Subject: Robot floor vacuum with a lift-out handheld

Hello,

We mould plastic parts and assemble small household appliances. Our shop customers want one machine for flats with hard floors and low carpet: a robot vacuum that cleans by itself, with a handheld vacuum that lifts out for stairs, sofas and cars. Please design it for 20,000 a year.

It has to run under furniture with 135 mm of clearance and drive between chair legs 380 mm apart. The whole machine may weigh 4 kg and the handheld 1 kg, because many buyers are elderly. One hand must lift the handheld out and put it back.

We need 2,700 Pa of suction with the inlet closed, and 90 minutes of floor cleaning on a charge. The machine should travel at 0.2 m/s or more, and hold a quarter of a litre of dirt, up to 0.2 kg. It must sweep to within 10 mm of a wall, cross 10 mm door sills, not drive off a stair, and stop when somebody picks it up. Owners complain most about hair, so they must be able to clear whatever turns against the floor without tools.

Rooms are at 5 to 40 °C, dusty and sometimes damp. The machine runs with nobody at home, so plan for IEC 60335-2-2.

It must charge from our 19 V adapter, which has a 5.5 x 2.1 mm plug, with the handheld in the robot or out of it. It must also find and use a home station, which sends a 38 kHz infrared beacon. We will fit the station's contacts to yours.

Our toolroom builds moulds with plain side slides, but no lifters or collapsing cores. Assembly is by hand at benches, with screwdrivers and a small ultrasonic welder.

Regards,
Product management

## Design

**What the floor and the hand ask for**

At 4 kg the machine weighs 39 N. I allow a quarter of that as drag on carpet, so the wheels must push with about 10 N. A hand must part the two machines with one pull, which the base must not follow. Ninety minutes is the hard limit on energy, and 135 mm of height is the hard limit on stacking.

**One fan and one battery, in the part that lifts out**

The plain answer is a complete robot with a small vacuum parked on it. That needs a second pack (315 g), a second fan motor (50 g) and a second bin. With one set of each I estimate 3.5 kg; doubling them takes the machine to its limit of 4 kg. There is no room either, since the bay takes the middle of the body and the wheels take the sides.

So the handheld holds the fan, filter, bin and only battery, and lies in a bay on the centre line. Docked, its spout plugs into a duct from the floor brush through a foam gasket. Five sprung contacts carry supply, ground, charge, data and presence. The price is that the base is dead without the handheld.

**Suction against running time**

The impeller is 54 mm across and turns at 25,000 rpm, so its rim runs at 71 m/s. Air density times speed squared is 1.2 x 71² = 6,000 Pa, so 2,700 Pa needs a pressure coefficient of 0.45. A 40 mm wheel at that speed would need 0.82, which is out of reach.

Six 18650 cells give 10.8 V x 6.7 Ah = 72 Wh. Three would last 36 / 45 = 0.8 hours. With everything at its rated current the machine takes about 4.8 A, or 52 W, and stops after 84 minutes. On the floor I therefore slow the fan and hold the total to 45 W, which gives 96 minutes. Full fan power is for the handheld.

**Letting go with one hand**

A latch with a button would let the handle carry the whole robot, but it asks for a second action. I use two sprung catches with faces 30 degrees off the vertical. Each spring presses with 0.38 N/mm x 7.65 mm = 2.9 N. With friction I expect the pair to let go at about 8 N, far below the base's estimated 27 N. The handle should therefore never take the whole robot. Its body can still follow on the sprung arms, by up to 22 mm, so softer catch springs must be worked out.

**Wheel drives beside the bay**

An in-line gearmotor would have to fit between the tyre and the bay. There are 46 mm there, and a 385 motor with its terminals takes 41, which leaves too little for the gears. I put the motor on the pivot of a swinging arm, behind the wheel, where the bay narrows beside the battery. The arm is also the gearcase. Since the motor turns about the pivot, its cable moves by only a few millimetres.

Four spur stages give (38/12)³ x 44/12 = 116 to 1. At 73 rpm the 70 mm tyre runs at 0.27 m/s. The motor's 5 W at 9,500 rpm are 5 mN m, which is 0.38 N m at the wheel with 90% a stage. I rate it at 0.2 N m, or 11.4 N for the pair, against the 10 N needed.

Each arm drops 61.8 x sin 21° = 22 mm, so the tyres follow the floor when the nose rides up. A 26 N spring, 26 mm above the pivot, presses each tyre down with 26 x 26 / 61.8 = 10.9 N. I estimate that the base alone still outweighs the springs by 1 to 2 N, so it rests on the arms' stops and stays level once the handheld has left.

The acetal output shafts run in 8 mm sintered bushes. A journal that fits closely when cold would bind, because 30 K takes (110 - 18) x 10⁻⁶ x 8 x 30 = 0.022 mm and damp takes more. The journals start at 7.90 mm and taper to 7.78.

**Edges, hair and a brush that drops out**

One roller with three rubber blades and three bristle strips feeds the duct. A 385 motor drives it at 6.3 to 1. Two side brushes of 55 mm radius reach 9 mm past the body's widest side. At the front they end 3 mm behind the bumper's face.

The roller guard hooks in at the rear and has two finger clips at the front. With it off, the roller slides 5.2 mm along its drive shaft and drops out.

**Sills, stairs and furniture**

Two skids under the nose meet a sill with a slope of about 32 degrees, and ramps guard the roller and the tail rollers. A driven 70 mm tyre at a 10 mm edge needs a friction of tan 44.4° = 0.98, more than I can count on. Crossing depends on running speed.

Four sensors look down at the front. Five infrared sensors look ahead and to the sides through a dark window, and a sprung bumper wraps both front corners. Each arm trips a switch near the end of its drop, which stops the drives when the machine is lifted. A turret at the front holds the beacon receiver.

**Materials, and moulds without lifters**

At 20,000 a year the housings and gears are injection moulded. The outer shells are PC-ABS. The handheld's housing round the cells and the fan is a V0 grade, since the machine runs alone. The chassis and gearcases are PBT-GF30, which holds gear centres and screw threads in damp. The bin is PC.

Without lifters, hooks and barbs need another way out. They are formed through windows, or the mould halves shut on faces that lean 3.5 degrees. One cluster gear serves eleven places, seven in acetal and four in nylon. The roller core, its blades and the floor lip have a constant section, so they are extruded and sawn. Contacts are stamped.

**Wires, order of work and service**

The main board lies over the right wheel with plugs round its edge, and the harnesses run outside the dirty air. Leads that could do harm if swapped have different plugs.

The chassis takes the caster, sensors and catches, then goes into the lower shell. Brush drives, wheel arms, roller deck, bumper, window and board follow from above. Then come the liner and the finished top, with screws from below. The roller, guard and side brushes go on last from underneath, and the handheld is built separately. The user lifts off the lid, or pinches two latches to take the bin, filter and mesh away.

**Check against the brief**

- Height: met, 122 mm over the turret against 135 mm, and 132 mm once the turret has risen with the taller bin.
- Chair legs: met, 338 mm over the side bristles against 380 mm. The body is 320 mm wide and about 328 mm long.
- Mass: estimated 3.5 kg, with 0.8 kg for the handheld; to be weighed.
- One-handed lift: to be tested. I expect about 8 N to free the catches, on top of the handheld's own 8 N. Going back, it meets 5 x 0.8 + 3 = 7 N from contacts and gasket, and the catches.
- Suction: to be tested; the margin is thin. If it falls short, the fan needs diffuser vanes.
- Running time: to be tested. New cells give 96 minutes at 45 W by calculation; with the fan at full power it is missed. Do you want the full 2,700 Pa on the floor too? That would take a larger pack.
- Speed: met at the pack's 10.8 V, 0.27 m/s against 0.2 m/s. To be tested near the end of a charge, when the 12 V motors run slower.
- Dirt: missed by calculation, and to be tested. The free room is about 0.3 L (77 cm² x 5.1 cm, less the cyclone and inlet), but the inlet opens 18 mm below the bin's top, and dirt lying over it may choke the air first. Only 0.18 L (77 cm² x 3.3 cm, less 0.07 L) lies below that inlet. The bin fills the bay, so it must grow upward, by 10 mm (0.07 L / 70 cm² beside the inlet). Inlet, mesh and fan must rise with it. Dirt up to the inlet still covers 29 mm of the mesh's 42 mm, so the mesh must rise further or prove enough above it.
- Walls: met when driving along a wall no more than 19 mm away, since the bristles reach 9 mm past the body. Missed head-on between the side brushes, where nothing sweeps ahead of the roller. The controller must then follow that wall, which costs running time.
- Sills: to be tested at running speed. From rest I expect it to stall. It must then back off for a run-up, on tyres with deeper lugs if need be.
- Stairs: to be tested going forward. Missed in reverse, where nothing looks down. The tail needs two sensors that do, and the main board two more plugs.
- Stop when lifted: to be tested.
- Hair: met for the roller. Missed for the side brushes, which are held by a screw, and for the wheels, caster and tail rollers, which stay in the base. The side brushes must snap on, and the caster and tail rollers pull out by hand, with their hold tested. The wheels would need deeper wells to come off: may they stay as they are?
- Adapter and station: provided for, to be tested. At 1 A a full charge takes about seven hours. The single receiver looks all round and gives no bearing: does your beacon mark its left and right?
- IEC 60335-2-2: to be tested. Three bars across the fan's inlet leave gaps under 5 mm. The chassis and bay liner round the 3 A dock contacts aren't specified as V0, and need a flame-retardant grade.
- Rooms: to be tested at 5 °C, in dust and in damp. How hot the cells and motors get at 40 °C must be worked out first.
- Benches: missed with your tools alone. Bushes, pins and impeller need a hand press, and the motor leads solder. Can you add both?

Two more weak spots are mine. Only infrared guards the flanks and the wall above the bumper, which must grow if tests show misses. The last mesh of each wheel drive is acetal on acetal, so its life needs a test.

I haven't put these changes into the model that follows. The rear sensors, the tool-free brushes and rollers, the larger bin and the flame-retardant grades hold up its release.

design.py (build123d, millimetres) builds the pieces and their assembly, and ends with product, the parts list, where each made piece names the folder of its shop programs. Its other words: bodies: what moves as one, the first standing still; joins: how the copies of a body hold; joints: a tree, each at 0 in the pose drawn; stops: copies that meet at the end of a range; couples: gears, screws, belts and cables; followers: pushed along until they touch; rolls: how it runs on the floor; springs: their two ends; cables: drawn only; order: each copy with the way it comes from, and how far; show: about six seconds of the product at work; along: threaded on before the wire is fixed; bends: pressed aside as the other moves; yearly: how many are made in a year; spec: the ratings, loads, sizes and flows of such a product; drives: what moves each axis; tools: tool points with their payload. Part 1 of 4:

FILE: design.py
from functools import cache
from math import acos, atan2, cos, degrees, dist, pi, radians, sin, tan

from build123d import *
from build123d.topology import SkipClean

# The robot drives toward +y; +x is its right.

SkipClean.clean = False  # sculpted faces stay as they are cut


def oblong(x0, x1, y0, y1, r=0):
    """The corners of a rectangle, each with its radius."""
    return [(x0, y0, r), (x1, y0, r), (x1, y1, r), (x0, y1, r)]


SHELL, LINER = 3.2, 3  # outer shells, and the liner of the bay
WALL = 2.4  # chassis and gearcases
THIN = 2  # small housings
DRAFT = 1
SHUT_LEAN = 3.5  # edges along which the halves of a mould shut on each other
CORNER, POST_ROOT, ROOT = 1, 0.8, 0.5  # rounds in the inside corners of walls, and at the roots of posts and of ribs
GAP = 0.2  # half the seam between two covers
SIDES = (1, -1)

# Thread-forming screws: size, pilot hole, clearance hole, boss, room for the head
BIG, BIG_PILOT, BIG_CLEAR, BIG_BOSS, BIG_HEAD = 2.9, 2.3, 3.3, 6.4, 6.6
SMALL, SMALL_PILOT, SMALL_CLEAR, SMALL_BOSS, SMALL_HEAD = 2.2, 1.7, 2.6, 5, 5.2

# ---- Outer skin
FLOOR, BEVEL = 10, 7  # underside above the ground, and how far it stands back from the wall
SEAM = 74  # level seam round the side wall, where the body is widest
EDGE_R = 5  # round between side wall and top
UPPER_LEAN, LOWER_LEAN = 4.5, 1  # the side wall leans in above and below the seam
# One row a station, from the rear round the right side to the front:
# wall at the seam (x, y), height of its lower edge, of its upper edge, border of the black rim, crest of the rim, foot of the dish
STATIONS = [
    ((0, -161), 19, 78, (0, -149, 77), (0, -145, 76), (0, -129, 66)),
    ((36, -160), 19, 78, (42, -147, 78), (38, -143, 77), (22, -128, 67)),
    ((68, -156), 19, 85, (70, -142, 91), (67, -138, 90.5), (44, -123, 73)),
    ((88, -151), 17, 96, (85, -134, 102.5), (81, -130, 103), (52, -116, 78)),
    ((106, -142.5), 15.5, 102.5, (95, -126, 107), (90.5, -123, 108.5), (56, -110, 82)),
    ((126, -126.5), 15, 106, (104, -113, 111), (98.5, -112, 112.5), (58, -102, 85)),
    ((142, -105), 16, 107.5, (109, -99, 113), (103, -98, 114), (58, -93, 87)),
    ((152, -79), 17.5, 108, (109.5, -78, 114), (103.5, -78, 115), (58, -77, 89.5)),
    ((157, -41), 19, 108.5, (106, -45, 114.5), (100, -46, 115), (56.5, -47, 92.5)),
    ((159.5, 5), 19, 109, (100, 3, 115), (94.5, 2, 115.5), (53.5, 0, 98.5)),
    ((159.5, 50), 21, 109.5, (93.5, 48, 115), (88.5, 47, 115.5), (49.5, 45, 102.5)),
    ((155.5, 90), 28, 110, (87, 85, 115), (82.5, 84, 115.5), (46, 80, 106)),
    ((147.5, 116), 30, 110, (81, 105, 115), (76.5, 103, 115.5), (43.5, 97, 107.5)),
    ((130, 138), 30, 110.5, (70, 119.5, 115), (67, 115.5, 115.5), (38, 106, 108.5)),
    ((100, 151.5), 30, 111, (53, 129.5, 115), (51, 125, 115.5), (28, 112, 109)),
    ((55, 158), 30, 111.5, (28, 134.5, 115), (27.5, 130, 115.5), (15, 114.5, 109.5)),
    ((0, 160), 30, 112, (0, 135.5, 115), (0, 131, 115.5), (0, 115, 109.5)),
]
BAY = [(65.3, -175, 0), (60.5, -35, 400), (47.5, 119, 31)]  # half outline of the bay at its lip: x, y, corner radius
BAY_LIP = 100  # height at which that outline holds
SHOULDER_SEAM = ((62, -97), (165, -9))  # slanting seam across shoulder and dish
MID_SEAM = ((50, 22.7), (105, 25.5))
NOSE_SEAM = ((40, 88.4), (95, 92))
TAIL_END = -138  # behind this the liner's own edge shows
WINDOW_SIDE = [(45.5, SEAM, 0), (50, 86.5, 9), (175, 86.5, 0), (175, 50, 0), (57, 50, 6)]  # y, z, radius
TURRET_Y, TURRET_D, TURRET_FOOT, TURRET_TOP = 145.5, 15.5, 114.5, 122

PANEL, LINER_FLOOR = 2.2, 2.2  # covers, and the floor of the bay
BAY_FLOOR, BIN_SHELF, STEP_Y = 18.5, 42.2, 23.5  # floor under the battery, under the bin, and the step between them
# Screws that hold each cover from inside: x, y, height of the seat
PANEL_SCREWS = {"front": [(132, 12, 104), (120, 100, 104), (45, 146, 104)], "shoulder": [(134, -62, 102), (120, -104, 101)], "tail": [(92, -92, 96), (77, -117, 86)], "side": [(80, -58, 93), (78, 5, 98)], "mid": [(73, 38, 101), (68, 76, 103)], "nose": [(55, 111, 104)]}
TOWERS, TOWER_TOP, TOWER_HOLE = [(130, -90), (86, -131), (143, 52), (66, 130)], 87, 14  # shell screws, and the room round their towers in the chassis
SHELL_RIBS, RIB_FOOT = [((144, -72), (142, -20)), ((142, -17), (143, 40)), ((140, 64), (129, 112)), ((124, 118), (80, 136)), ((70, -78), (140, -78)), ((62, 88), (128, 78))], 90
TURRET_EAR, TURRET_SEAT = 13.5, 104

# ---- Chassis and what it carries
DECK_Z, DECK_TOP = 13.6, 16
CHASSIS = [(143.6, -147, 89), (143.8, 142.8, 58)]
LINER_SCREWS = [(53, -122, 37), (52, -48, 36), (38, 88, 43)]  # x, y, end of the pilot hole
FLOOR_SCREWS, LINER_SPRUE = [(92, 6)], (0, -25)
CHASSIS_WALLS = [((71, -143), (71, -13), 76, 3.2), ((71, -91), (121, -91), 74, 3.2), ((71, -118), (89, -118), 72, 3.2), ((95.5, -134.5), (128.5, -99.5), 80, 3.2), ((71, -16), (101, -16), 34, 2.4), ((112, 55.5), (112, 84), 25, 1.6), ((52, 124), (52, 135.5), 30, 2)]  # ends, top, thickness
CLIFFS = [(88.5, 137, 180), (136, 73, 90)]  # x, y, direction of the ear
PADS_AT = (37, 113)
SENSOR_POSTS = [(0, 142, 0), (108, 130, -32), (136, 97, -74)]  # x, y, heading
WINDOW_SILL, SENSOR_Z = 50.2, 58
MAIN_BOARD, MAIN_Z = (74, 134, -32, 62), 78
MAIN_SCREWS = [(79, -27), (79, 13), (129, 57), (97, 57)]
BOARD_T = 1.6
CASTER_Y, CASTER_TRAIL, CASTER_R, CASTER_W, CASTER_ROOF = 126, 6, 10, 12, 25
TAIL_ROLLER, PIN_SEAT = (101, -110), 2.92  # the seat of a pressed 3 mm pin
SKID_X, SKID = 25, [(158.2, 31), (158, 13), (143.5, 4, 6), (118, 4, 6), (104, 5.4), (76.5, 5.4)]  # y, z: lifts the nose on to a sill, ahead of caster, brushes and guard
RAMP_X, RAMP = (46, 67, 78), [(87, 11), (77.5, 5.4, 1), (75.8, 5.4)]  # ahead of the roller guard
TAIL_RAMP = [(20, 11), (4, 4.5, 4), (-4, 4.5, 4), (-16, 11)]  # beside each tail roller
BUMPER_TRAVEL, BUMPER_Z, BUMPER_HALF, TONGUE_Z, TONGUE_T = 3, 15, 134, 46.6, 3
BUMPER_POST, BUMPER_SPRING, BARRIER = (52, 139), (25, 129, 147), (38, 136)
CATCH_X, CATCH_W, CATCH_Z, GUIDE_NECK, GUIDE_TOP = 58, 10, 25, 24, 33
POD_MOUTH, POD_END, POD_TOP = 60.2, 80, 33.3  # the pod in which a catch slides
CATCH_EAR, CATCH_RAMP = 55.7, 30  # edge of the handheld's ear, and the lean of the face that holds it down
SPEAKER_AT, SPEAKER_D, SPEAKER_OPEN, SPEAKER_SEAT = (100, 73), 20, 16.8, 15

# ---- Gearing: one module and one cluster gear for wheels and brushes
MODULE, SHIFT, BACKLASH = 0.6, 0.3, 0.08
PINION, WHEEL, OUTPUT, ROLLER_OUT = 12, 38, 44, 24
FACE, STAGE, FIRST_STAGE = 4, 4.5, 3  # tooth width, step from stage to stage, first stage over the motor's face
GEAR_POCKET, OUTPUT_POCKET = 2, 2.3  # depth of the hollow in a gear's back
PITCH = MODULE * (PINION + WHEEL) / 2
LAST_PITCH = MODULE * (PINION + OUTPUT) / 2
PIN_D, SHAFT_D, SHAFT_FLATS, BUSH_D, BUSH_L = 2, 8, 6, 12, 8
BUSH_SEAT = BUSH_D - 0.05  # a light press: each bush is shut in between its gear and its hub
JOURNAL, LAND_L, STUB_D = (SHAFT_D - 0.1, SHAFT_D - 0.22), 2.2, 4.5  # an output gear runs on a stub, and in its bush with room to swell, the least draft and a straight land at the loaded end
MOTOR_385 = dict(d=27.7, body=37.8, boss=10, shaft=2.3, reach=12, thread=2.5, holes=8)
MOTOR_370 = dict(d=24.4, body=30.8, boss=6.4, shaft=2, reach=10, thread=2, holes=8.5)

# ---- Wheels
TYRE_R, TYRE_W, RIM_R = 35, 18, 30
AXLE_Y, ARM_X, ARM_R, ARM_DROP = 5, 124, 17.2, 21
ARM = 3 * PITCH + LAST_PITCH
PIVOT_Y = AXLE_Y - ARM
ARM_DEPTH = FIRST_STAGE + 4 * STAGE + 0.6
ARM_SCREWS = [(-9, 9.6), (-9, -9.6), (2.5 * PITCH, 13.4), (2.5 * PITCH, -13.4)]
SLEEVE_D, SLEEVE_L, SADDLES, SADDLE_BORES = 32.6, 29, (121.8, 97.5), (33.1, 32.4)  # the outer saddle only takes knocks
PIVOT_PIN, PIVOT_FOOT = (4, 12), ARM_DEPTH - 7  # the arm swings on this pin and in the inner saddle
LUG_R, LUG_W = 26, 7
HOUSING_SCREWS = [(96.5, -32), (110, -81), (112, 52)]
SPRING_POST, POST_HALF, POST_SIDE = (144.4, 20.4), 2.3, 2.1
DROP_SWITCH, DROP_SCREW = (134, PIVOT_Y - 13.3), (134, PIVOT_Y - 3.5)
HORN = oblong(-21.4, -11.6, 7.3, 10.1, 0.6)  # rises behind the pivot as the wheel drops, and trips the switch at 19 of its 22 mm
ROOF_Z = TYRE_R + ARM_R
DROP_CASE, DROP_REACH, DROP_TRAVEL = (5.3, 13.3, 6.5), 3.4, 2.1  # the switch trips after 0.8; the horn presses it 1.7
DROP_TOP = ROOF_Z + 1 + DROP_CASE[2]

# ---- Brushes
ROLLER_Y, ROLLER_Z, CHAMBER_R = 52, 17.5, 19
CHAMBER_X, DECK_RIM, DECK_FLANGE, EAR = 84, 8, 20, 3.2
PORT = (17, 78, 100)  # half width, rear and front of the docking port
ROLLER_SHIFT = 5.2  # the roller slides so far off its shaft, and then drops out
DECK_SCREWS = [(77, 24), (70, 80)]
HOOK_X, HOOK_Y, CLIP_X, CLIP_Y = (61.6, 70.4), 23, (49, 63), 81  # hooks and clips of the roller guard: their sides, and the edges of the floor on which they bear
LEDGE = FLOOR + SHELL + 0.1
CLIP_TIP = CLIP_Y + 1.4  # the barbs still hold when the floor drags the guard back
ROLLER_DEPTH, ROLLER_TILT = FIRST_STAGE + 2 * STAGE + 0.6, 20
ROLLER_ARM = 2 * PITCH + MODULE * (WHEEL + ROLLER_OUT) / 2
ROLLER_SCREWS = [(-9, 9.6), (-9, -9.6), (1.5 * PITCH, 13.4), (1.5 * PITCH, -13.4)]
BRUSH_AT, BRUSH_R, BRUSH_SEAT, BRUSH_HOLE = (114, 108), 55, 26.5, 31
BRUSH_DEPTH, BRUSH_ARM = FIRST_STAGE + 3 * STAGE + 0.6, 2 * PITCH + LAST_PITCH
BRUSH_EARS = [(PITCH + 15, 19.6), (PITCH + 15, -19.6)]

# ---- Handheld
SPLIT, DECK_SIDE, TOWER_RIM = 27, 42, 80  # joint of tray and cover, half width beside the battery, top of the motor tower
TRAY = [(0, -157, 200), (26, -154.6, 0), (DECK_SIDE, -154.6, 2), (DECK_SIDE, -27, 2), (55, -27, 10), (52.3, 22.7, 1)]
TRAY_SCREWS, HOOD_SCREWS, HOOD_SEAT = [(34, -136), (34, -45)], (43, 8), 84
SOCKET = (-45, 32)  # charging socket in the rear plate: x, z
PLATE = [(63, 16, 7), (63, 37, 9), (0, 56, 170)]
PLATE_Y, PLATE_R, PLATE_T, PLATE_SCREW, PLATE_SEAM = -162.3, 440, 5, (33, 23), 32.5
CROWN = [(-6, 60, 98.5, 110.5), (23, 60, 99.5, 114), (55, 60, 102, 114.5), (90, 60, 105.5, 113.5), (124, 60, 108.5, 110.5)]  # y, half width, height at the edge, in the middle
HOOD = [(0, 8.5, 180), (56.7, 0.5, 1), (54.7, 23, 0.6), (43.5, 23.5, 3), (34, 39.5, 14), (0, 42.5, 120)]
HOOD_RIM, HOOD_SKIRT, HOOD_ROUND = 78, 99.5, 1.5
COWL = [(0, 94.5, 6.5, 109), (20, 94, 5.5, 107.5), (38, 91, 3.5, 103.5), (50, 85.5, 2, 100), (60, 80.5, 1.5, 96.5)]  # x, height of the louvred shoulder, then y and z where its back meets the hood
LOUVRE_X, LOUVRE_Y, LOUVRE_PITCH, LOUVRES = 28, -9.5, 2.7, 6
KEY_MID = oblong(-11.4, 11.4, 20.2, 34.8, 0.5)
KEY_SIDE = [(11.9, 20.2, 0.5), (27.5, 19.6, 2), (35, 26.8, 2), (29, 33.6, 3), (11.9, 34.8, 0.5)]
KEY_SWITCHES, KEY_Y, KEY_BOARD_Z, KEY_SCREWS = (-22, 0, 22), 27.5, 101.6, [(11.5, 37.5)]
SWITCH_H, SWITCH_TRAVEL, KEY_PLAY = 5, 0.25, 0.3
FIELD = oblong(-8.8, 8.8, -5.4, -2.4, 0.6)  # sunk in the hood's back, which slopes over the fan there
GRIP = [(16.3, -157.5, 15.8), (18, -7, 15)]
GRIP_SPLIT, GRIP_TOP = 90, 97
TRIM, TRIM_T, TRIM_LEAN = [(13.9, -155, 13.5), (14.4, -21.5, 14)], 1.4, 8
CAP_PLAN = [(10.2, -151.3, 9.8), (10.2, -24.2, 9.8)]
CAP = [(-158, 15, 97, 99), (-143, 15, 99, 103), (-122, 15, 101.6, 106.3), (-92, 15, 102.3, 107.6), (-55, 15, 100.5, 105.2), (-36, 15, 98.8, 102.8), (-19, 15, 97.5, 99.6)]  # arch of trim and cap
BUTTON, BUTTON_Y, BUTTON_BOARD_Z = [(0, -47, 11), (8.2, -42.3, 4), (8.2, -29.7, 8)], -36.5, 85.6
BEZEL, BEZEL_DEPTH = [(8.3, -39, 0.5), (8.3, -26.6, 8.2)], 0.6  # sunk in the cap, ahead of the button
GRIP_SCREWS, GRIP_NOSE = (-126, -62), (0, -27.6)
POST_Y, POST_FOOT = -145, 45
POST = [(46.2, 14.8, 11.4), (48.8, 11.1, 9.7), (54, 8.2, 8.2), (63, 7.4, 7.7), (72, 8.4, 8.3), (78.9, 11, 10)]  # z, half width, half depth
CELL_D, CELL_L, CELL_Z = 18.4, 65, 30.2  # 18650 cells
CELL_ROWS = [(-10.5, -151.5, CELL_Z), (10.5, -151.5, CELL_Z), (0, -129.2, CELL_Z + 15.4)]
PACK_FRONT, HUMP_TOP, BATTERY_PAD, PAD_T = -19.7, 60, oblong(-6, 6, -118, -54, 2), 5
FAN_Y, FAN_Z, FAN_CASE, FAN_DEPTH, IMPELLER_D, EYE_D = 20.5, 70, 62, 16, 54, 22
VANES = 7
HOLD_DOWN_X, HOLD_DOWN_Z = 45, FAN_Z + 31.3  # ribs of the hood over the bulkhead's top edge
FAN_SCREWS = [(35.5 * cos(radians(a)), 35.5 * sin(radians(a))) for a in (38, 142, 218, 322)]
POWER_BOARD, POWER_Z, POWER_SCREWS = (-36, 36, -16.6, 17.4), 26, [(32, -12), (-32, 10)]
CONTACTS, CONTACT_Y, CONTACT_SINK = (-18, -9, 0, 9, 18), 0, 1.5  # sunk in the sole, each in its own window
BIN = [(43, 24.5, 3), (43.6, 50, 0.6), (52, 50, 2), (46.4, 117.9, 30)]
BIN_Z, BIN_TOP, RISER_TOP = 43, 96, 78
SPOUT_PLAY, SPOUT_BORE, SPOUT_LIP = 0.5, 2.3, (23, 28)  # outside and bore, set in from the docking port; height of the slanting mouth at the rear and at the front
LID_MOUTH, LID_SEAT = oblong(-41, 41, 48, 99, 14), BIN_TOP + 5  # the collar's opening, and the top of its rim
LID_STOPS = [((24, 51), (24, 45)), ((38, 73.5), (44, 73.5)), ((24, 96), (24, 102))]  # ends of the ribs round the lid's plug, on the right side
LID_SINK, RECESS_FLOOR = 0.8, 102.5  # the lid lies so far under the hood's crown; floor of its finger recess


def slope(angle):
    return tan(radians(angle))


def both(half):
    """A whole outline from its right half."""
    return [*half, *((-p[0], *p[1:]) for p in reversed(half) if p[0])]


def outline(corners, z, grow=0, least=0.3):
    """A closed wire at height z through corners (x, y, radius), grown outward; no round gets smaller than least."""
    spots = [Vector(c[0], c[1], z) for c in corners]
    hand = 1 if sum(a.cross(b).Z for a, b in zip(spots, spots[1:] + spots[:1])) > 0 else -1
    bends = []
    for k, c in enumerate(corners):
        a, b = (spots[k] - spots[k - 1]).normalized(), (spots[(k + 1) % len(spots)] - spots[k]).normalized()
        turn = atan2(a.cross(b).Z, a.dot(b))
        out = Vector(a.Y + b.Y, -a.X - b.X).normalized() * hand
        tip, convex = spots[k] + out * (grow / cos(turn / 2)), 1 if turn * hand > 0 else -1
        r = max(c[2] + convex * grow, least) if len(c) > 2 and c[2] else 0
        leg = r * abs(tan(turn / 2))
        bends.append((tip - a * leg, tip - out * (convex * r * (1 / cos(turn / 2) - 1)), tip + b * leg, r))
    edges = []
    for (start, mid, end, r), following in zip(bends, bends[1:] + bends[:1]):
        edges += [Edge.make_three_point_arc(start, mid, end)] if r else []
        edges += [Edge.make_line(end, following[0])]
    return Wire(edges)


def ruled(*outlines):
    return Solid.make_loft(outlines, ruled=True)


def pad(corners, z0, z1, grow=0, draft=DRAFT, least=0.3):
    """An extrusion of the outline from z0 to z1 that narrows by the draft on its way."""
    if not draft:
        return Solid.extrude(Face(outline(corners, z0, grow, least)), (0, 0, z1 - z0))
    return ruled(outline(corners, z0, grow, least), outline(corners, z1, grow - abs(z1 - z0) * slope(draft), least))


def peg(at, z0, z1, d, draft=DRAFT):
    """A round boss or hole, d across at z0, that narrows toward z1."""
    plane, high = Plane((at[0], at[1], z0), x_dir=(1, 0, 0), z_dir=(0, 0, 1 if z1 > z0 else -1)), abs(z1 - z0)
    return Solid.make_cone(d / 2, d / 2 - high * slope(draft), high, plane) if draft else Solid.make_cylinder(d / 2, high, plane)


def bore(at, z0, z1, d):
    return peg(at, z0, z1, d, 0)


def pilot(at, mouth, end, d):
    """A deep pilot hole with the least draft."""
    return peg(at, mouth, end, d + 0.1, 0.6)


def rib(a, b, z0, z1, thick=1.5, draft=0.6):
    n = Vector(a[1] - b[1], b[0] - a[0]).normalized() * (thick / 2)
    return pad([(a[0] + n.X, a[1] + n.Y), (a[0] - n.X, a[1] - n.Y), (b[0] - n.X, b[1] - n.Y), (b[0] + n.X, b[1] + n.Y)], z0, z1, draft=draft)


def block(x0, x1, y0, y1, z0, z1):
    return Solid.make_box(abs(x1 - x0), abs(y1 - y0), abs(z1 - z0), Plane((min(x0, x1), min(y0, y1), min(z0, z1))))


def across(corners, x0, x1, grow=0, draft=0):
    """An extrusion along x of an outline in (y, z)."""
    return Plane.YZ * pad(corners, x0, x1, grow, draft)


def along(corners, y0, y1, grow=0, draft=0):
    """An extrusion along y of an outline in (x, z)."""
    return Plane.XZ * pad(corners, -y0, -y1, grow, draft)


def rod(a, b, d):
    way = Vector(b) - Vector(a)
    return Solid.make_cylinder(d / 2, way.length, Plane(a, z_dir=way))


def turned(profile, at=(0, 0)):
    """A solid of revolution about an upright axis from corners (r, z, radius)."""
    return Pos(*at) * Solid.revolve(Plane.XZ * Face(outline(profile, 0)), 360, Axis.Z)


def mirrored(places):
    return [(s * p[0], *p[1:]) for p in places for s in SIDES]


def flip(shape):
    return shape.mirror(Plane.YZ)


def twin(*shapes):
    return [*shapes, *(flip(s) for s in shapes)]


def less(shape, *tools):
    left = shape.cut(*tools)
    return Compound(left) if isinstance(left, list) else left


def common(shape, tool):
    return Compound(shape.intersect(tool).solids())


def under(features, depth):
    """What is left of features under the skin."""
    return less(Compound(features), over_skin(depth)).solids()


def joined(shape, *others):
    whole = shape.fuse(*others)
    return Compound(whole) if isinstance(whole, list) else whole


def edges_at(shape, z):
    return [edge for edge in shape.edges() if all(abs((edge @ t).Z - z) < 0.001 for t in (0, 0.5, 1))]


def rounded(shape, z, r):
    """The shape with its edges at height z rounded."""
    return shape.fillet(r, edges_at(shape, z))


def pocket(corners, mouth, floor, grow=0, r=CORNER):
    """A drafted room that is round in its corners and along its floor."""
    return rounded(pad(corners, mouth, floor, grow, least=r + 0.1), floor, r)


def seams(shape, bodies):
    """The edges of a shape along which two of its bodies meet."""
    return [edge for edge in shape.edges() if sum(body.shell().distance_to(edge @ 0.5) < 0.001 for body in bodies) > 1]


def blended(*walls, r=ROOT):
    """Upright walls as one, with a round where each runs into another."""
    whole = []
    for solid in joined(*walls).solids():
        corners = [edge for edge in seams(solid, walls) if edge.bounding_box().size.Z > 10]
        whole.append(solid.fillet(r, corners) if corners else solid)
    return Compound(whole)


def rooted(feature, z, r=ROOT):
    """A wall, rib or boss that stands on the level z, with a round at its root."""
    box = feature.bounding_box()
    way = 1 if box.center().Z > z else -1
    field, level = (box.min.X - 5, box.max.X + 5, box.min.Y - 5, box.max.Y + 5), z - way * 0.02
    stand = joined(feature, block(*field, level, z - way * 8)).solid()
    root = [edge for edge in edges_at(stand, level) if box.min.X - 1 < (edge @ 0.5).X < box.max.X + 1 and box.min.Y - 1 < (edge @ 0.5).Y < box.max.Y + 1]
    return stand.fillet(r, root).split(Plane.XY.offset(z), Keep.TOP if way > 0 else Keep.BOTTOM)


def cut(*tools):
    add(list(tools), mode=Mode.SUBTRACT, clean=False)


def join(*features):
    add(list(features), clean=False)


def keep(tool):
    add(tool, mode=Mode.INTERSECT, clean=False)


def ring(half):
    """A closed smooth curve through one point at each station and their mirror images."""
    run = [0]
    for a, b in zip(STATIONS, STATIONS[1:]):
        run.append(run[-1] + dist(a[0], b[0]) + dist(a[3], b[3]))
    run += [2 * run[-1] - r for r in run[-2::-1]]
    return Wire([Edge.make_spline(both(half), periodic=True, parameters=run)])


def inward(k, column=0):
    """The level direction into the body at station k."""
    row = both([s[column] for s in STATIONS])
    a, b = (Vector(*row[k][:2]) - Vector(*row[k - 1][:2])).normalized(), (Vector(*row[k + 1][:2]) - Vector(*row[k][:2])).normalized()
    return Vector(-a.Y - b.Y, a.X + b.X).normalized()


def on_wall(k, z, inset=0):
    """The point of the side wall at station k and height z, set in by inset."""
    lean = (z - SEAM) * slope(UPPER_LEAN) if z > SEAM else (SEAM - z) * slope(LOWER_LEAN)
    return Vector(*STATIONS[k][0], z) + inward(k) * (inset + lean)


def rings(points):
    """Rings from a function that gives the points of a station."""
    rows = [[(round(p.X, 6), p.Y, p.Z) for p in points(k)] for k in range(len(STATIONS))]
    return [ring(list(column)) for column in zip(*rows)]


def closed(points, bands=(), hoop=False):
    """The solid inside the rings: ruled from each to the next, but smooth over the bands. Its ends are flat, or it is a hoop."""
    loops = rings(points)
    loops += loops[:1] if hoop else []
    spans = [*bands, *((k, k + 1) for k in range(len(loops) - 1) if not any(a <= k < b for a, b in bands))]
    faces = [f for a, b in spans for f in Shell.make_loft(loops[a : b + 1], ruled=b - a == 1).faces()]
    solid = Solid(Shell(faces if hoop else [Face(loops[0]), *faces, Face(loops[-1])]))
    return solid if solid.volume > 0 else Solid(solid.wrapped.Reversed())


def top_line(k, depth, shift=0):
    """The section of the top at station k, so far under its face: five points of the round, crown, border (shifted inward), crest, foot."""
    _, _, edge, border, crest, foot = STATIONS[k]
    way, r, up = inward(k), max(EDGE_R - depth, 1), Vector(0, 0, 1)
    start = on_wall(k, edge - depth - r, depth)
    arc = [start + way * (r * (cos(radians(UPPER_LEAN)) - cos(radians(a)))) + up * (r * (sin(radians(a)) - sin(radians(UPPER_LEAN)))) for a in (UPPER_LEAN, 23, 42, 61, 80)]
    sink = up * depth * (1.2 if edge < 104 else 1)
    back = way * depth * (0.4 if depth > WALL and edge < 104 else 0)  # the shoulder is narrow at the rear
    border, crest, foot = Vector(border) - sink + back, Vector(crest) - sink * 1.1 + back, Vector(foot) - sink * 1.15
    crown = (arc[-1] + border) / 2 + up * ((border - arc[-1]).length / 55)
    return [*arc, crown, border + inward(k, 3) * shift, crest, foot]


@cache
def skin(depth):
    """The body above the seam, so far under its outer face: wall, round, top, rim and dish."""

    def points(k):
        line = top_line(k, depth)
        return [on_wall(k, SEAM, depth) - inward(k) * 16 * slope(UPPER_LEAN) - Vector(0, 0, 16), *line, Vector(line[-1].X * 0.9, line[-1].Y * 0.95, SEAM - 20)]

    return closed(points, [(1, 5), (5, 7)])


@cache
def over_skin(depth):
    """The room above the top and the dish, from so far under their face."""

    def points(k):
        line = top_line(k, depth)[4:]
        return [*line, Vector(line[-1].X, line[-1].Y, 140), Vector(line[0].X, line[0].Y, 140)]

    return closed(points, [(0, 2)], hoop=True)


def frame_line(k, depth):
    """The section of the upper shell, so far under its face: wall, ledge for the covers, and the sunken top that carries them."""
    ledge = STATIONS[k][2] - EDGE_R - GAP - depth
    return [on_wall(k, ledge, depth), on_wall(k, ledge, depth + WALL), *top_line(k, WALL + depth * 0.96)[4:]]


@cache
def tub(depth, top=SEAM + 8):
    """The body below the seam, so far inside its outer face: floor, bevel and wall."""

    def points(k):
        knee = STATIONS[k][1]
        rim = on_wall(k, SEAM, depth) - inward(k) * (top - SEAM) * slope(LOWER_LEAN) + Vector(0, 0, top - SEAM)
        return [on_wall(k, FLOOR + depth, BEVEL + depth * 0.4), on_wall(k, knee + depth * 0.45, depth), rim]

    return closed(points)


def bay(grow, z0=5, z1=130):
    """The bay with its drafted walls, grown outward."""
    return pad(both(BAY), z1, z0, grow + (z1 - BAY_LIP) * slope(DRAFT))


def ahead(seam, by):
    """All on the right side that lies ahead of a seam, which is shifted forward."""
    a, b = (Vector(p) for p in seam)
    way = (b - a).normalized()
    a, b = (p + Vector(-way.Y, way.X) * by for p in (a - way * 15, b + way * 90))
    return [(b.X, 200), (b.X, b.Y), (a.X, a.Y)]


def before(seam, by):
    """All that lies ahead of a seam and of its mirror image."""
    return pad(both(ahead(seam, by)), 30, 135, draft=0)


# ---------------------------------------------------------------- shells and covers


def window_notch(grow):
    return across(WINDOW_SIDE, -180, 180, grow)


def panel_seats():
    return mirrored([spot for spots in PANEL_SCREWS.values() for spot in spots])


def turret_ears():
    return mirrored([(TURRET_EAR, TURRET_Y)])


def make_upper_shell():
    def section(k):
        return [on_wall(k, SEAM + 0.1), *frame_line(k, 0), *frame_line(k, SHELL)[::-1], on_wall(k, SEAM + 0.1, SHELL)]

    with BuildPart() as shell:
        add(closed(section, [(3, 5), (10, 12)], hoop=True), clean=False)
        cut(bay(LINER + 0.3), window_notch(GAP))
        cups = [peg(at, at[2] + 16, at[2] - THIN, 10.4) for at in panel_seats()]
        ribs = twin(*(rib(a, b, 116, RIB_FOOT, 2.4) for a, b in SHELL_RIBS))
        join(*under(cups + ribs + [peg(at, 116, TOWER_TOP, BIG_BOSS + 0.7, 0.6) for at in mirrored(TOWERS)] + [peg(at, 116, TURRET_SEAT, SMALL_BOSS + 0.3) for at in turret_ears()], 3.5))
        cut(peg((0, TURRET_Y), 98, 118, 17.8, 0.6), *(peg(at, at[2] + 18, at[2], 6.6) for at in panel_seats()), *(bore(at, at[2] - 3, at[2] + 1, SMALL_CLEAR) for at in panel_seats()),
            *(bore(at, TURRET_SEAT - 1, 118, SMALL_PILOT) for at in turret_ears()), *(bore(at, TOWER_TOP - 1, 118, BIG_PILOT) for at in mirrored(TOWERS)))
    return shell.part


@cache
def white_layer():
    return closed(lambda k: [*top_line(k, 0, -0.1)[:7], *top_line(k, PANEL, -0.1)[6::-1]], [(0, 4), (4, 6), (7, 9), (9, 13)], hoop=True)


@cache
def black_layer():
    layer = closed(lambda k: [*top_line(k, 0, GAP)[6:], *top_line(k, PANEL, GAP)[:5:-1]], hoop=True)
    return less(layer, bay(0), common(bay(LINER + 0.3), block(-80, 80, -180, TAIL_END + GAP, 0, 130)))


def left_half():
    return block(-170, 0, -170, 170, 0, 130)


def behind(seam, by):
    return less(block(-171, 171, -171, 171, 31, 134), before(seam, by))


def cover(sheet, seats, holes=()):
    """A cover with the bosses that its screws enter from inside."""
    with BuildPart() as part:
        add(sheet, clean=False)
        join(*under([peg(at, at[2] + 15, at[2], SMALL_BOSS + 0.4) for at in seats], PANEL / 2))
        cut(*holes, *(bore(at, at[2] - 1, at[2] + 6.5, SMALL_PILOT) for at in seats))
    return part.part


def make_front_cover():
    return cover(less(white_layer(), behind(SHOULDER_SEAM, GAP)), mirrored(PANEL_SCREWS["front"]), [peg((0, TURRET_Y), 104, 118, 17.5)])


@cache
def make_right_shoulder():
    return cover(less(white_layer(), left_half(), before(SHOULDER_SEAM, -GAP), bay(LINER + 0.3)), PANEL_SCREWS["shoulder"])


@cache
def make_right_tail_panel():
    return cover(less(black_layer(), left_half(), before(SHOULDER_SEAM, -GAP)), PANEL_SCREWS["tail"])


@cache
def make_right_side_panel():
    return cover(less(black_layer(), left_half(), behind(SHOULDER_SEAM, GAP), before(MID_SEAM, -2 * GAP)), PANEL_SCREWS["side"])


@cache
def make_right_mid_panel():
    return cover(less(black_layer(), left_half(), behind(MID_SEAM, 2 * GAP), before(NOSE_SEAM, -GAP)), PANEL_SCREWS["mid"])


def make_nose_panel():
    return cover(less(black_layer(), behind(NOSE_SEAM, GAP)), mirrored(PANEL_SCREWS["nose"]))


def make_left_shoulder():
    return mirror(make_right_shoulder(), Plane.YZ)


def make_left_tail_panel():
    return mirror(make_right_tail_panel(), Plane.YZ)


def make_left_side_panel():
    return mirror(make_right_side_panel(), Plane.YZ)


def make_left_mid_panel():
    return mirror(make_right_mid_panel(), Plane.YZ)


def sensor_places():
    return [Pos(s * x, y) * Rot(0, 0, s * heading) for x, y, heading in SENSOR_POSTS for s in (SIDES if x else (1,))]


def make_window():
    with BuildPart() as window:
        add(common(tub(0), block(-170, 170, 40, 170, 0, SEAM)), clean=False)
        join(common(skin(0), block(-170, 170, 40, 170, SEAM, 90)))
        cut(tub(SHELL, 92))
        keep(window_notch(-GAP))
        for place in sensor_places():  # tabs that carry the obstacle sensors
            join(common(place * pad(oblong(-9, 9, -5, 26, 3), WINDOW_SILL, WINDOW_SILL + 2.2), tub(1.2)))
            join(place * peg((0, 0), WINDOW_SILL + 2, SENSOR_Z, 7), place * peg((6.5, 0), WINDOW_SILL + 2, SENSOR_Z, 3.6), place * bore((6.5, 0), SENSOR_Z - 1, SENSOR_Z + 2, 1.8))
            cut(place * bore((0, 0), 45, 62, BIG_CLEAR))
    return window.part


def make_turret():
    r = TURRET_D / 2
    with BuildPart() as turret:
        with BuildSketch(Plane.XZ):
            with BuildLine():
                Polyline((r - 0.3, TURRET_TOP - 1.8), (r, TURRET_TOP - 1.4), (r, TURRET_TOP - 0.4), (r - 0.4, TURRET_TOP), (r - 1.4, TURRET_TOP), (0, TURRET_TOP - 3.2), (0, TURRET_TOP - 5), (4.2, TURRET_TOP - 3),
                         (4.4, TURRET_FOOT), (6.2, TURRET_FOOT - 2), (6.4, TURRET_SEAT - THIN), (8.6, TURRET_SEAT - THIN), (8.4, TURRET_FOOT))
                ThreePointArc((8.4, TURRET_FOOT), (6.3, TURRET_FOOT + 2.7), (r - 0.3, TURRET_TOP - 1.8))
            make_face()
        revolve(axis=Axis.Z)
        join(less(pad(oblong(-TURRET_EAR - 3.5, TURRET_EAR + 3.5, -5.5, 5.5, 4), TURRET_SEAT - THIN, TURRET_SEAT), bore((0, 0), 100, 110, 15)))
        cut(*(bore((s * TURRET_EAR, 0), 100, 110, SMALL_CLEAR) for s in SIDES))
    return turret.part


def bay_room(grow):
    """The room of the bay, grown outward: step under the bin, benches beside the battery, and a raised field on each wall."""
    step = pad(oblong(-80, 80, STEP_Y + grow - 0.2, 140), 5, BIN_SHELF - grow * LINER_FLOOR / LINER)
    bench = Solid.make_loft([outline(oblong(x + grow * k, 90, -139 + grow + e, -30 - grow - e, 3), z) for x, k, z, e in ((43.2, 1, 5, 0), (43.8, 1, 29 - grow / 3, 0.5), (68, 1.25, 62, 1.2))], ruled=True)
    field = less(across([(-137, 35), (-50, 35), (-66, 68, 18), (-133, 68, 6)], 50, 90, -grow), bay(grow - 2.5))
    return less(bay(grow, BAY_FLOOR - grow * LINER_FLOOR / LINER), step, *twin(bench, field))


def port(grow=0):
    return oblong(-PORT[0] - grow, PORT[0] + grow, PORT[1] - grow, PORT[2] + grow, 4 + grow)


def catch_window():
    return pad(oblong(52.4, 63.6, -CATCH_W / 2 - 0.4, CATCH_W / 2 + 0.4), SPLIT + 7.5, 10, draft=-SHUT_LEAN)


def liner_mouth():
    return pad(oblong(-63.3, 63.3, -180, -151.5), 60, 5, 0.9, 0.9)


def make_bay_liner():
    with BuildPart() as liner:
        add(bay_room(LINER), clean=False)
        join(*(peg(at, 44 if at[1] < 0 else 41, DECK_TOP, BIG_BOSS + 0.5, 0.6) for at in mirrored(LINER_SCREWS)))
        cut(bay_room(0))
        cut(less(over_skin(WALL), block(-170, 170, -180, TAIL_END, 0, 150)))
        cut(less(block(-80, 80, -180, TAIL_END + 0.1, SEAM, 135), skin(0.1)))
        cut(less(block(-80, 80, -180, -140, 0, SEAM + 0.3), tub(0.15)))
        cut(common(liner_mouth(), block(-62, 62, -180, -140, 0, 19)), *twin(catch_window()), pad(port(5.6), 44, 38))
        cut(*(pad(oblong(x - 2.8, x + 2.8, CONTACT_Y - 6, CONTACT_Y + 12.5, 0.5), 20, 15) for x in CONTACTS), *(bore((x, CONTACT_Y + 15), 15, 20, 2) for x in CONTACTS))
        join(*(peg(at, BAY_FLOOR - 1, GUIDE_NECK, 7.5, 0.6) for at in mirrored([HOOD_SCREWS])), *(peg(at, GUIDE_NECK, GUIDE_TOP, 7.3, 10) for at in mirrored([HOOD_SCREWS])))  # guide pins of the handheld, tapered so that it can tilt as it lifts
        join(peg(LINER_SPRUE, BAY_FLOOR - 1, DECK_TOP, 8))  # foot on which the sprue is cut off
        cut(*(pilot(at, DECK_TOP - 0.1, at[2], BIG_PILOT) for at in mirrored(LINER_SCREWS)), *(peg(at, 15, GUIDE_NECK + 3, 3.6, 0.6) for at in mirrored([HOOD_SCREWS])))
    return liner.part


def floor_screws():
    return mirrored([at[:2] for at in LINER_SCREWS] + FLOOR_SCREWS)


def deck_opening(ledge=0):
    """The hole in the floor for the roller deck and its gearcase; that in the chassis leaves a ledge for the guard's hooks and clips."""
    (a, b), (c, d) = ((x0 - 0.6, x1 + 0.6) for x0, x1 in (HOOK_X, CLIP_X))
    hook = [(a, 29, 1), (a, HOOK_Y - ledge, 0.5), (b, HOOK_Y - ledge, 0.5), (b, 29, 1)]
    clip = [(d, 75, 1), (d, CLIP_Y + ledge, 0.5), (c, CLIP_Y + ledge, 0.5), (c, 75, 1), (21.5, 75, 1), (21.5, 103.3, 4)]
    return [(-101, 39.5, 1), (-86, 39.5, 1), (-86, 29, 1), *both(hook)[4:], *hook, (88, 29, 2),
            (88, ROLLER_Y - 5.6, 1), (90.7, ROLLER_Y - 5.6, 1), (90.7, ROLLER_Y + 5.6, 1), (88, ROLLER_Y + 5.6, 1), (88, 75, 2), *both(clip), (-80, 75, 1), (-80, 80, 1), (-101, 80, 2)]


def cliff_places():
    return [Pos(s * x, y) * Rot(0, 0, way if s > 0 else 180 - way) for x, y, way in CLIFFS for s in SIDES]


def tail_places():
    return [Pos(*at) for at in mirrored([TAIL_ROLLER])]


def bumper_notch(grow=0):
    return pad(oblong(19.5, 59.5, 145, 180), TONGUE_Z - 0.4 - grow, 52, grow, -SHUT_LEAN)


def rear_notch(grow=0):
    return common(bay(LINER + 0.3 + grow, DECK_TOP - 0.3 - grow), block(-80, 80, -180, -140, 0, 130))


def runner(x, sole):
    """A rib under the floor, from the corners (y, z) of its sole."""
    top = max(max(z for _, z, *_ in sole), FLOOR + 1) + 0.5
    side = [*sole, (sole[-1][0] - 0.2, top), (sole[0][0], top)]
    return common(across(side, x - 3, x + 3), pad(oblong(x - WALL / 2, x + WALL / 2, -170, 170), top, 3, (top - FLOOR) * slope(0.6), 0.6))

def make_lower_shell():
    with BuildPart() as shell:
        add(tub(0), clean=False)
        join(*twin(runner(SKID_X, SKID), *(runner(x, RAMP) for x in RAMP_X)), *(place * runner(s * 8.4, TAIL_RAMP) for place in tail_places() for s in SIDES))
        join(*twin(rooted(rib((SKID_X, 78), (SKID_X, 150), FLOOR + 0.1, FLOOR - 1.5, WALL - 0.04), FLOOR, POST_ROOT)))  # roots of the skids
        cut(rounded(tub(SHELL, SEAM + 10), FLOOR + SHELL, SHELL / 2), block(-170, 170, -170, 170, SEAM - 0.1, 100))
        cut(window_notch(GAP), rear_notch(), *twin(bumper_notch()))
        join(*(rooted(peg(at, FLOOR + 1.2, TOWER_TOP, 12.6, 0.6), FLOOR + SHELL, POST_ROOT) for at in mirrored(TOWERS)))
        join(*(peg(at, FLOOR + 1, DECK_Z, 10.6) for at in floor_screws()))
        join(*(rib((-74, y), (74, y), FLOOR + 2, DECK_Z, 1.6) for y in (-135, -100, -70, -20)), *twin(rib((94, -80), (94, -6), FLOOR + 2, DECK_Z, 1.6), rib((50, 94), (96, 94), FLOOR + 2, DECK_Z, 1.6)))
        join(*(place * pad(oblong(-13.3, 13.3, -4, 4, 2), FLOOR + 1, 6.4, draft=5) for place in tail_places()))  # saddles of the tail rollers
        cut(*(peg(at, FLOOR - 1, TOWER_TOP - WALL, 8.4, 0.6) for at in mirrored(TOWERS)), *(peg(at, FLOOR - 1, DECK_Z - THIN, BIG_HEAD) for at in floor_screws()))
        cut(*(bore(at, FLOOR, TOWER_TOP + 1, BIG_CLEAR) for at in mirrored(TOWERS)), *(bore(at, FLOOR, DECK_TOP, BIG_CLEAR) for at in floor_screws()))
        cut(*twin(pad(oblong(102.5, 151, -54, 42.5, 3), 30, 5), peg(BRUSH_AT, 20, 5, BRUSH_HOLE)), pad(deck_opening(), 20, 5, 0.1), peg((0, CASTER_Y), 24, 5, 40))
        cut(*(place * pad(oblong(-9.4, 9.4, -4.9, 4.9, 1.5), 20, 5) for place in cliff_places()), *(pad(oblong(x - 7.3, x + 7.3, y - 9.3, y + 9.3, 0.3), 14, 5) for x, y in mirrored([PADS_AT])))
        cut(*(Pos(*SPEAKER_AT) * pad(oblong(x - 1, x + 1, -6.5, 6.5, 0.8), 14, 9) for x in (-5.7, -1.9, 1.9, 5.7)))  # grille of the loudspeaker
        for place in tail_places():
            cut(place * pad(oblong(-6.8, 6.8, -11.2, 11.2, 1), 14, 5), place * across([(-1.65, 14), (-1.55, CASTER_R - 1.55, 1.5), (1.55, CASTER_R - 1.55, 1.5), (1.65, 14)], -10.3, 10.3))
    return shell.part


def bumper_body(proud, draft):
    """The side wall, moved forward by the bumper's travel and so far outward."""
    top = TONGUE_Z + TONGUE_T
    return closed(lambda k: [on_wall(k, top, (top - z) * slope(draft) - proud) + Vector(0, BUMPER_TRAVEL + 0.4, z - top) for z in (BUMPER_Z - 1, top + 1)])


def make_bumper():
    top = TONGUE_Z + TONGUE_T
    x, _, seat = BUMPER_SPRING
    with BuildPart() as bumper:  # it wraps both front corners; a blow at one rocks it about the far post
        add(common(bumper_body(SHELL, 0.6), pad(oblong(-BUMPER_HALF, BUMPER_HALF, 120, 175), top, BUMPER_Z)), clean=False)
        cut(bumper_body(0, -0.6))
        tongue = [(20, 164.3), (20, 140), (x - 3.6, 140), (x - 3.6, seat), (x - 1.8, seat), (x - 1.6, seat - 4), (x + 1.6, seat - 4), (x + 1.8, seat), (x + 3.6, seat), (x + 3.6, 133), (59, 133, 3), (59, 162.2)]
        join(*twin(pad(tongue, top, TONGUE_Z)))
        join(*twin(rib((BARRIER[0], BARRIER[1] + 1), (BARRIER[0], BARRIER[1] + 9), TONGUE_Z + 1, 38, 1.8)))  # flags for the light barriers
        cut(*twin(pad(oblong(BUMPER_POST[0] - 3.7, BUMPER_POST[0] + 3.7, BUMPER_POST[1] - 3.2, BUMPER_POST[1] + 3.2 + BUMPER_TRAVEL, 3.1), 40, 55, draft=0)))
    return bumper.part


# ---------------------------------------------------------------- chassis, wheels and brushes

ARM_FRAME = {s: Location(Plane((s * ARM_X, PIVOT_Y, TYRE_R), x_dir=(0, 1, 0), z_dir=(s, 0, 0))) for s in SIDES}
BRUSH_FRAME = {s: Location(Plane((s * (BRUSH_AT[0] - BRUSH_ARM), BRUSH_AT[1], BRUSH_SEAT + BRUSH_DEPTH + WALL), x_dir=(s, 0, 0), z_dir=(0, 0, -1))) for s in SIDES}
ROLLER_WAY = Vector(0, -sin(radians(ROLLER_TILT)), -cos(radians(ROLLER_TILT)))
ROLLER_FRAME = Location(Plane(Vector(-CHAMBER_X - ROLLER_DEPTH - WALL, ROLLER_Y, ROLLER_Z) - ROLLER_WAY * ROLLER_ARM, x_dir=ROLLER_WAY, z_dir=(1, 0, 0)))


def spot(frame, x=0, y=0, z=0):
    return tuple((frame * Pos(x, y, z)).position)


def column(at, top, foot=DECK_Z + 0.1, root=POST_ROOT):
    """A tall hollow post with a screw boss on it: the solid, its hollow, and its pilot hole."""
    neck = top - 9
    d = 9 + (neck - foot) * slope(0.6) * 2
    post = peg(at, foot, neck, d, 0.6)
    return [rooted(post, DECK_TOP, root) if root else post, peg(at, neck - 1, top, BIG_BOSS + 0.2)], [peg(at, foot - 1, neck - THIN, d - 3.6, 0.6)], [bore(at, neck - 3, top + 1, BIG_PILOT)]


def saddle_wall(x):
    return oblong(x - 1.6, x + 1.6, PIVOT_Y - 20.5, PIVOT_Y + 20.5, 0.5)


def sleeve_room():
    return [rod((x - 8, PIVOT_Y, TYRE_R), (x + 8, PIVOT_Y, TYRE_R), d) for x, d in zip(SADDLES, SADDLE_BORES)]


def caster_well(grow):
    return rounded(peg((0, CASTER_Y), DECK_Z - (1 if grow == 0 else -0.1), CASTER_ROOF + grow, 39.4 + 2 * grow), CASTER_ROOF + grow, CORNER + grow / 2)


def behind_mouth(inset=0):
    """All behind the leaning mouth of a catch's pod, from so far in."""
    low, high = ((POD_MOUTH + inset + (z - DECK_TOP) * slope(SHUT_LEAN), z) for z in (12, 40))
    return along([low, (90, low[1]), (90, high[1]), high], -10, 10)


def catch_pod(grow):
    return pad(oblong(CATCH_X - 0.4 if not grow else POD_MOUTH - 0.5, POD_END + grow, -CATCH_W / 2 - 0.5 - grow, CATCH_W / 2 + 0.5 + grow, 0.8 + grow), 12 if not grow else DECK_Z + 0.1, POD_TOP + grow, draft=0.6)


def tail_dome(grow):
    return common(across([(-11.6 - grow, 12), (11.6 + grow, 12), (11.4 + grow, 21.2 + grow, 8), (-11.4 - grow, 21.2 + grow, 8)], -20, 20), pad(oblong(-7 - grow, 7 + grow, -20, 20), 12 if not grow else DECK_Z + 0.1, 30))


def chassis_columns():
    posts = [column(at, MAIN_Z) for at in MAIN_SCREWS] + [column(spot(place)[:2], WINDOW_SILL) for place in sensor_places()[1:]]
    posts += [column(at, TYRE_R) for at in mirrored(HOUSING_SCREWS)] + [column(at, TONGUE_Z + TONGUE_T + 0.3, root=0) for at in mirrored([BUMPER_POST])]
    return posts + [column((0, SENSOR_POSTS[0][1]), WINDOW_SILL, foot=CASTER_ROOF + 0.2, root=0)]


def brush_screws():
    return [spot(BRUSH_FRAME[s], *ear)[:2] for s in SIDES for ear in BRUSH_EARS]


def barrier_stand(grow):
    x, y = BARRIER
    return pad(oblong(x - 5.5 - grow, x + 5.5 + grow, y - 8.5 - grow, y + 1.5 + grow, 1 + grow), 12 if not grow else DECK_Z + 0.1, 31 + grow)


def chassis_plan():
    """The plate with its large openings, drawn up past the rounds on it. The opening of each wheel runs on round the tower behind it."""
    x, y = (at - TOWER_HOLE / 2 for at in TOWERS[0])
    wheel = [(103, -39.5, 2), (119.4, -39.5, 1), (119.4, -35.9, 0.5), (123.4, -35.9, 0), (123.4, -79, 0), (x, -82, 0), (x, y, TOWER_HOLE / 2), (170, y), (170, 43, 0), (103, 43, 2)]
    holes = twin(pad(wheel, 20, 10), *(peg(at, 12, 18, TOWER_HOLE) for at in TOWERS[1:]), peg(BRUSH_AT, 12, 18, BRUSH_HOLE))
    return less(pad(both(CHASSIS), DECK_Z, DECK_TOP + WALL / 2 + 0.1), *holes, pad(deck_opening(2.6), 20, 10, 0.1))


def chassis_walls():
    """The walls of the right side, round at their roots and where they meet."""
    wells = [rib((101.7, -37), (101.7, 37), DECK_TOP - 1, TYRE_R, 2.2), rib((104.5, 44.3), (135, 44.3), DECK_TOP - 1, TYRE_R, 2.2)]
    walls = blended(*wells, *(rib(a, b, DECK_TOP - 1, top, thick) for a, b, top, thick in CHASSIS_WALLS), r=WALL / 2)
    saddles = [less(pad(saddle_wall(x), DECK_TOP - 1, TYRE_R, draft=0.6), *sleeve_room()).solid() for x in SADDLES]
    return [rooted(wall, DECK_TOP, WALL / 2) for wall in (*walls.solids(), *saddles)]


def make_chassis():
    columns = chassis_columns()
    x, y0, _ = BUMPER_SPRING
    axis = TONGUE_Z + TONGUE_T / 2
    with BuildPart() as chassis:
        add(block(-150, 150, -150, 150, DECK_Z, DECK_TOP), clean=False)
        join(*twin(*chassis_walls()))
        cut(less(block(-155, 155, -155, 155, DECK_Z - 1, DECK_TOP + WALL / 2), chassis_plan()), *(place * pad(oblong(-9.3, 9.3, -4.8, 4.8, 1.5), 12, 18) for place in cliff_places()))
        join(caster_well(WALL))
        fillet([edge for edge in edges_at(chassis.part, DECK_TOP) if dist(tuple(edge @ 0.5)[:2], (0, CASTER_Y)) < 22.3 and edge.geom_type == GeomType.CIRCLE], CORNER)  # root of the caster's well
        join(*twin(common(rooted(catch_pod(THIN), DECK_TOP, CORNER), behind_mouth()), rooted(barrier_stand(THIN), DECK_TOP, CORNER)), *(place * rooted(tail_dome(THIN), DECK_TOP, CORNER) for place in tail_places()), *(f for c in columns for f in c[0]))
        join(pad(oblong(75.3, 81.7, 6.5, 11, 0.5), DECK_TOP - 1, SPLIT + 8, draft=0.6))  # web from the right catch's pod to the post beside it
        join(peg((0, CASTER_Y), CASTER_ROOF + 1, 36, 8.6), *twin(peg((BARRIER[0], BARRIER[1] - 6.5), 32, 38, SMALL_BOSS)), *twin(peg(BUMPER_POST, 36, TONGUE_Z - 0.2, 9.4, 0.6)))
        join(*twin(blended(pad(oblong(x - 3, x + 4, y0 - 2.6, y0, 0.3), DECK_TOP - 1, axis + 4, 0.3, 0.6), rib((x + 1, y0 - 11), (x + 1, y0 - 1), DECK_TOP - 1, 36, 1.6))))  # seats of the bumper's springs
        join(*(peg(at, DECK_TOP - 1, DECK_FLANGE, BIG_BOSS + 0.2) for at in mirrored(DECK_SCREWS)), *(peg(at, DECK_TOP - 1, BRUSH_SEAT, BIG_BOSS + 0.2) for at in brush_screws()), *(peg(at, DECK_TOP - 1, 26, BIG_BOSS + 0.3) for at in mirrored(FLOOR_SCREWS)))
        join(*(place * peg((13.5, 0), DECK_TOP - 1, 21, SMALL_BOSS + 0.2) for place in cliff_places()), *(bore((x, CONTACT_Y + 15), DECK_TOP - 1, BAY_FLOOR - 0.3, 1.7) for x in CONTACTS))
        join(*(place * rib((s * 7.6, 0), (s * 10, 0), DECK_Z + 1, CASTER_R + 1.55, 2.4) for place in tail_places() for s in SIDES))  # keep the tail rollers' pins down
        cut(caster_well(0), *twin(rounded(catch_pod(0), POD_TOP, ROOT), barrier_stand(0), pad(oblong(53.5, 59, -3, 3), 12, 17)), *(place * tail_dome(0) for place in tail_places()), *(f for c in columns for f in c[1]))
        cut(*twin(pad(oblong(POD_END - 2, POD_END + 0.5, -2.5, 2.5, 0.4), 12, 21, draft=0.6)), peg(LINER_SPRUE, 12, 18, 7))  # room for what is left of the gates of the catches and the liner
        cut(*(f for c in columns for f in c[2]), bore((0, CASTER_Y), 20, 40, 4.2), *(bore(at[:2], 10, 18, BIG_CLEAR) for at in mirrored(LINER_SCREWS)), *(bore(at, 10, 27, BIG_PILOT) for at in [*mirrored(DECK_SCREWS + FLOOR_SCREWS), *brush_screws()]),
            *(place * bore((13.5, 0), 10, 26, SMALL_PILOT) for place in cliff_places()), *twin(bore((BARRIER[0], BARRIER[1] - 6.5), 29, 40, SMALL_PILOT)), *(bore(at, 10, 18, 5) for at in mirrored([PADS_AT])))
        cut(peg(SPEAKER_AT, DECK_TOP + 1, SPEAKER_SEAT, SPEAKER_D + 0.4), peg(SPEAKER_AT, DECK_TOP, 12, SPEAKER_OPEN + 0.1))
    return chassis.part


@cache
def teeth(count, shift):
    """The outline of an involute spur gear with one tooth on +x."""
    pitch_r = MODULE * count / 2
    base, tip, root = pitch_r * cos(radians(20)), pitch_r + MODULE * (1 + shift), pitch_r - MODULE * (1.25 - shift)
    mid, edges = (max(base, root) + tip) / 2, []

    def at(r, side, k):
        pressure = acos(min(base / r, 1))
        half = (MODULE * (pi / 2 + 2 * shift * slope(20)) - BACKLASH) / 2 / pitch_r + slope(20) - radians(20) - tan(pressure) + pressure
        return r * cos(2 * pi * k / count + side * half), r * sin(2 * pi * k / count + side * half)

    for k in range(count):
        edges += [Edge.make_three_point_arc(at(root, -1, k), at(mid, -1, k), at(tip, -1, k)), Edge.make_line(at(tip, -1, k), at(tip, 1, k))]
        edges += [Edge.make_three_point_arc(at(tip, 1, k), at(mid, 1, k), at(root, 1, k)), Edge.make_line(at(root, 1, k), at(root, -1, k + 1))]
    return Face(Wire(edges))


def make_cluster_gear():
    wheel, pinion = teeth(WHEEL, -SHIFT), teeth(PINION, SHIFT)
    with BuildPart() as gear:
        extrude(wheel, FACE)
        extrude(Pos(0, 0, FACE) * pinion, 2 * STAGE - FACE)
        cut(less(peg((0, 0), -1, GEAR_POCKET, 17), peg((0, 0), 3, -2, 5.2)), bore((0, 0), -1, 10, PIN_D + 0.1))
    return gear.part


def make_idler_gear():
    wheel = teeth(WHEEL, -SHIFT)
    with BuildPart() as gear:
        extrude(wheel, FACE)
        join(peg((0, 0), 1, STAGE, 5))
        cut(less(peg((0, 0), -1, GEAR_POCKET, 17), peg((0, 0), 3, -2, 5.2)), bore((0, 0), -1, 10, PIN_D + 0.1))
    return gear.part


def flats(z0, z1, grow=0):
    """The end of an output shaft, or its socket: round, with two flats."""
    return common(peg((0, 0), z0, z1, SHAFT_D - 0.3 + 2 * grow, 0.55), pad(oblong(-9, 9, -SHAFT_FLATS / 2, SHAFT_FLATS / 2), z0, z1, grow, 0.55))


def output_gear(count, shift, neck, end):
    """A gear with its shaft: a neck, a journal for the bush, and an end with two flats."""
    outline_, journal = teeth(count, shift), STAGE + neck
    tip = journal + BUSH_L + 0.5 + end
    with BuildPart() as gear:
        extrude(outline_, STAGE)
        shoulder, (inner, outer) = tip - end, (d / 2 for d in JOURNAL)
        join(peg((0, 0), 1, journal, 9.6), turned([(0, journal - 0.2), (inner, journal - 0.2), (outer, shoulder - LAND_L), (outer, shoulder), (0, shoulder)]), flats(shoulder - 1, tip))
        cut(peg((0, 0), -1, tip - 10, 4.6, 0.55), pilot((0, 0), tip + 0.1, tip - 11, BIG_PILOT))
        if count > ROLLER_OUT:
            cut(less(peg((0, 0), -1, OUTPUT_POCKET, MODULE * count - 5.6), peg((0, 0), 3, -2, 8.8)))
    return gear.part


def make_wheel_gear():
    return output_gear(OUTPUT, -SHIFT, FIRST_STAGE + 3 * STAGE - BUSH_L - 0.2, 13.7)


def make_brush_gear():
    return output_gear(OUTPUT, -SHIFT, 0.4, 8)


def make_roller_gear():
    return output_gear(ROLLER_OUT, SHIFT, 0.4, ROLLER_SHIFT - 0.2)


def stadium(x0, r0, x1, r1):
    """The outline round two circles on the x axis."""
    lean = (r0 - r1) / (x1 - x0)
    wide = lambda x: (r0 - (x - x0) * lean) / (1 - lean * lean) ** 0.5
    a, b = x0 - r0, x1 + r1
    return [(a, -wide(a), r0 - 0.4), (b, -wide(b), r1 - 0.4), (b, wide(b), r1 - 0.4), (a, wide(a), r0 - 0.4)]


def stage(k):
    return FIRST_STAGE + k * STAGE


ARM_OUTLINE, ROLLER_OUTLINE, BRUSH_OUTLINE = stadium(0, ARM_R - 0.3, ARM, ARM_R), stadium(0, 18.6, ROLLER_ARM, 11.4), stadium(0, 15, BRUSH_ARM, 17)
# Gear pins: place along the case, where the gear begins and ends, where the pin begins, its length
ARM_PINS = [((k + 1) * PITCH, stage(k), stage(k + 2), 1 + 3 * k, 16) for k in range(3)]
BRUSH_PINS = [((k + 1) * PITCH, stage(k), stage(k + 2), 1 + 1.5 * k, 16) for k in range(2)]
ROLLER_PINS = [(PITCH, stage(0), stage(2), 1.5, 12), (2 * PITCH, stage(1), stage(2), 1.5, 12)]


def gearcase(corners, depth, pins, motor, screws=()):
    """Features of an open gearcase: floor and wall, seats of the gear pins and of the motor, screw bosses."""
    join(pad(corners, depth, 0))
    cut(pocket(corners, depth + 1, WALL, -THIN))
    join(*(peg((x, 0), WALL - 1, low - 0.2, 4.4) for x, low, *_ in pins), *(peg(at, WALL - 1, depth, SMALL_BOSS - 0.1, 0.6) for at in screws))
    cut(bore((0, 0), -1, 4, motor["boss"] + 0.1), *(bore((0, s * motor["holes"]), -1, 4, motor["thread"] + 0.3) for s in SIDES),
        *(bore((x, 0), start, 30, PIN_D + 0.05) for x, _, _, start, _ in pins), *(pilot(at, depth + 0.1, depth - 10, SMALL_PILOT) for at in screws))


def gearcase_lid(corners, depth, pins, screws=()):
    """Features of a gearcase's lid: plate, blind seats that shut the gear pins in, screw holes."""
    join(pad(corners, depth, depth + WALL), *(peg((x, 0), depth + 1, high + 0.2, 4.4) for x, _, high, *_ in pins))
    cut(*(bore((x, 0), 0, start + long + 0.1, PIN_D + 0.05) for x, _, _, start, long in pins), *(bore(at, depth - 1, 30, SMALL_CLEAR) for at in screws))


def stub(x, shoulder, tip):
    """Features of a hollow post with a pin that carries the inner end of an output gear."""
    join(peg((x, 0), WALL - 1, shoulder, 7), peg((x, 0), shoulder - 0.5, tip, STUB_D, 0.55))
    cut(peg((x, 0), -1, shoulder - 1.5, 3.4))
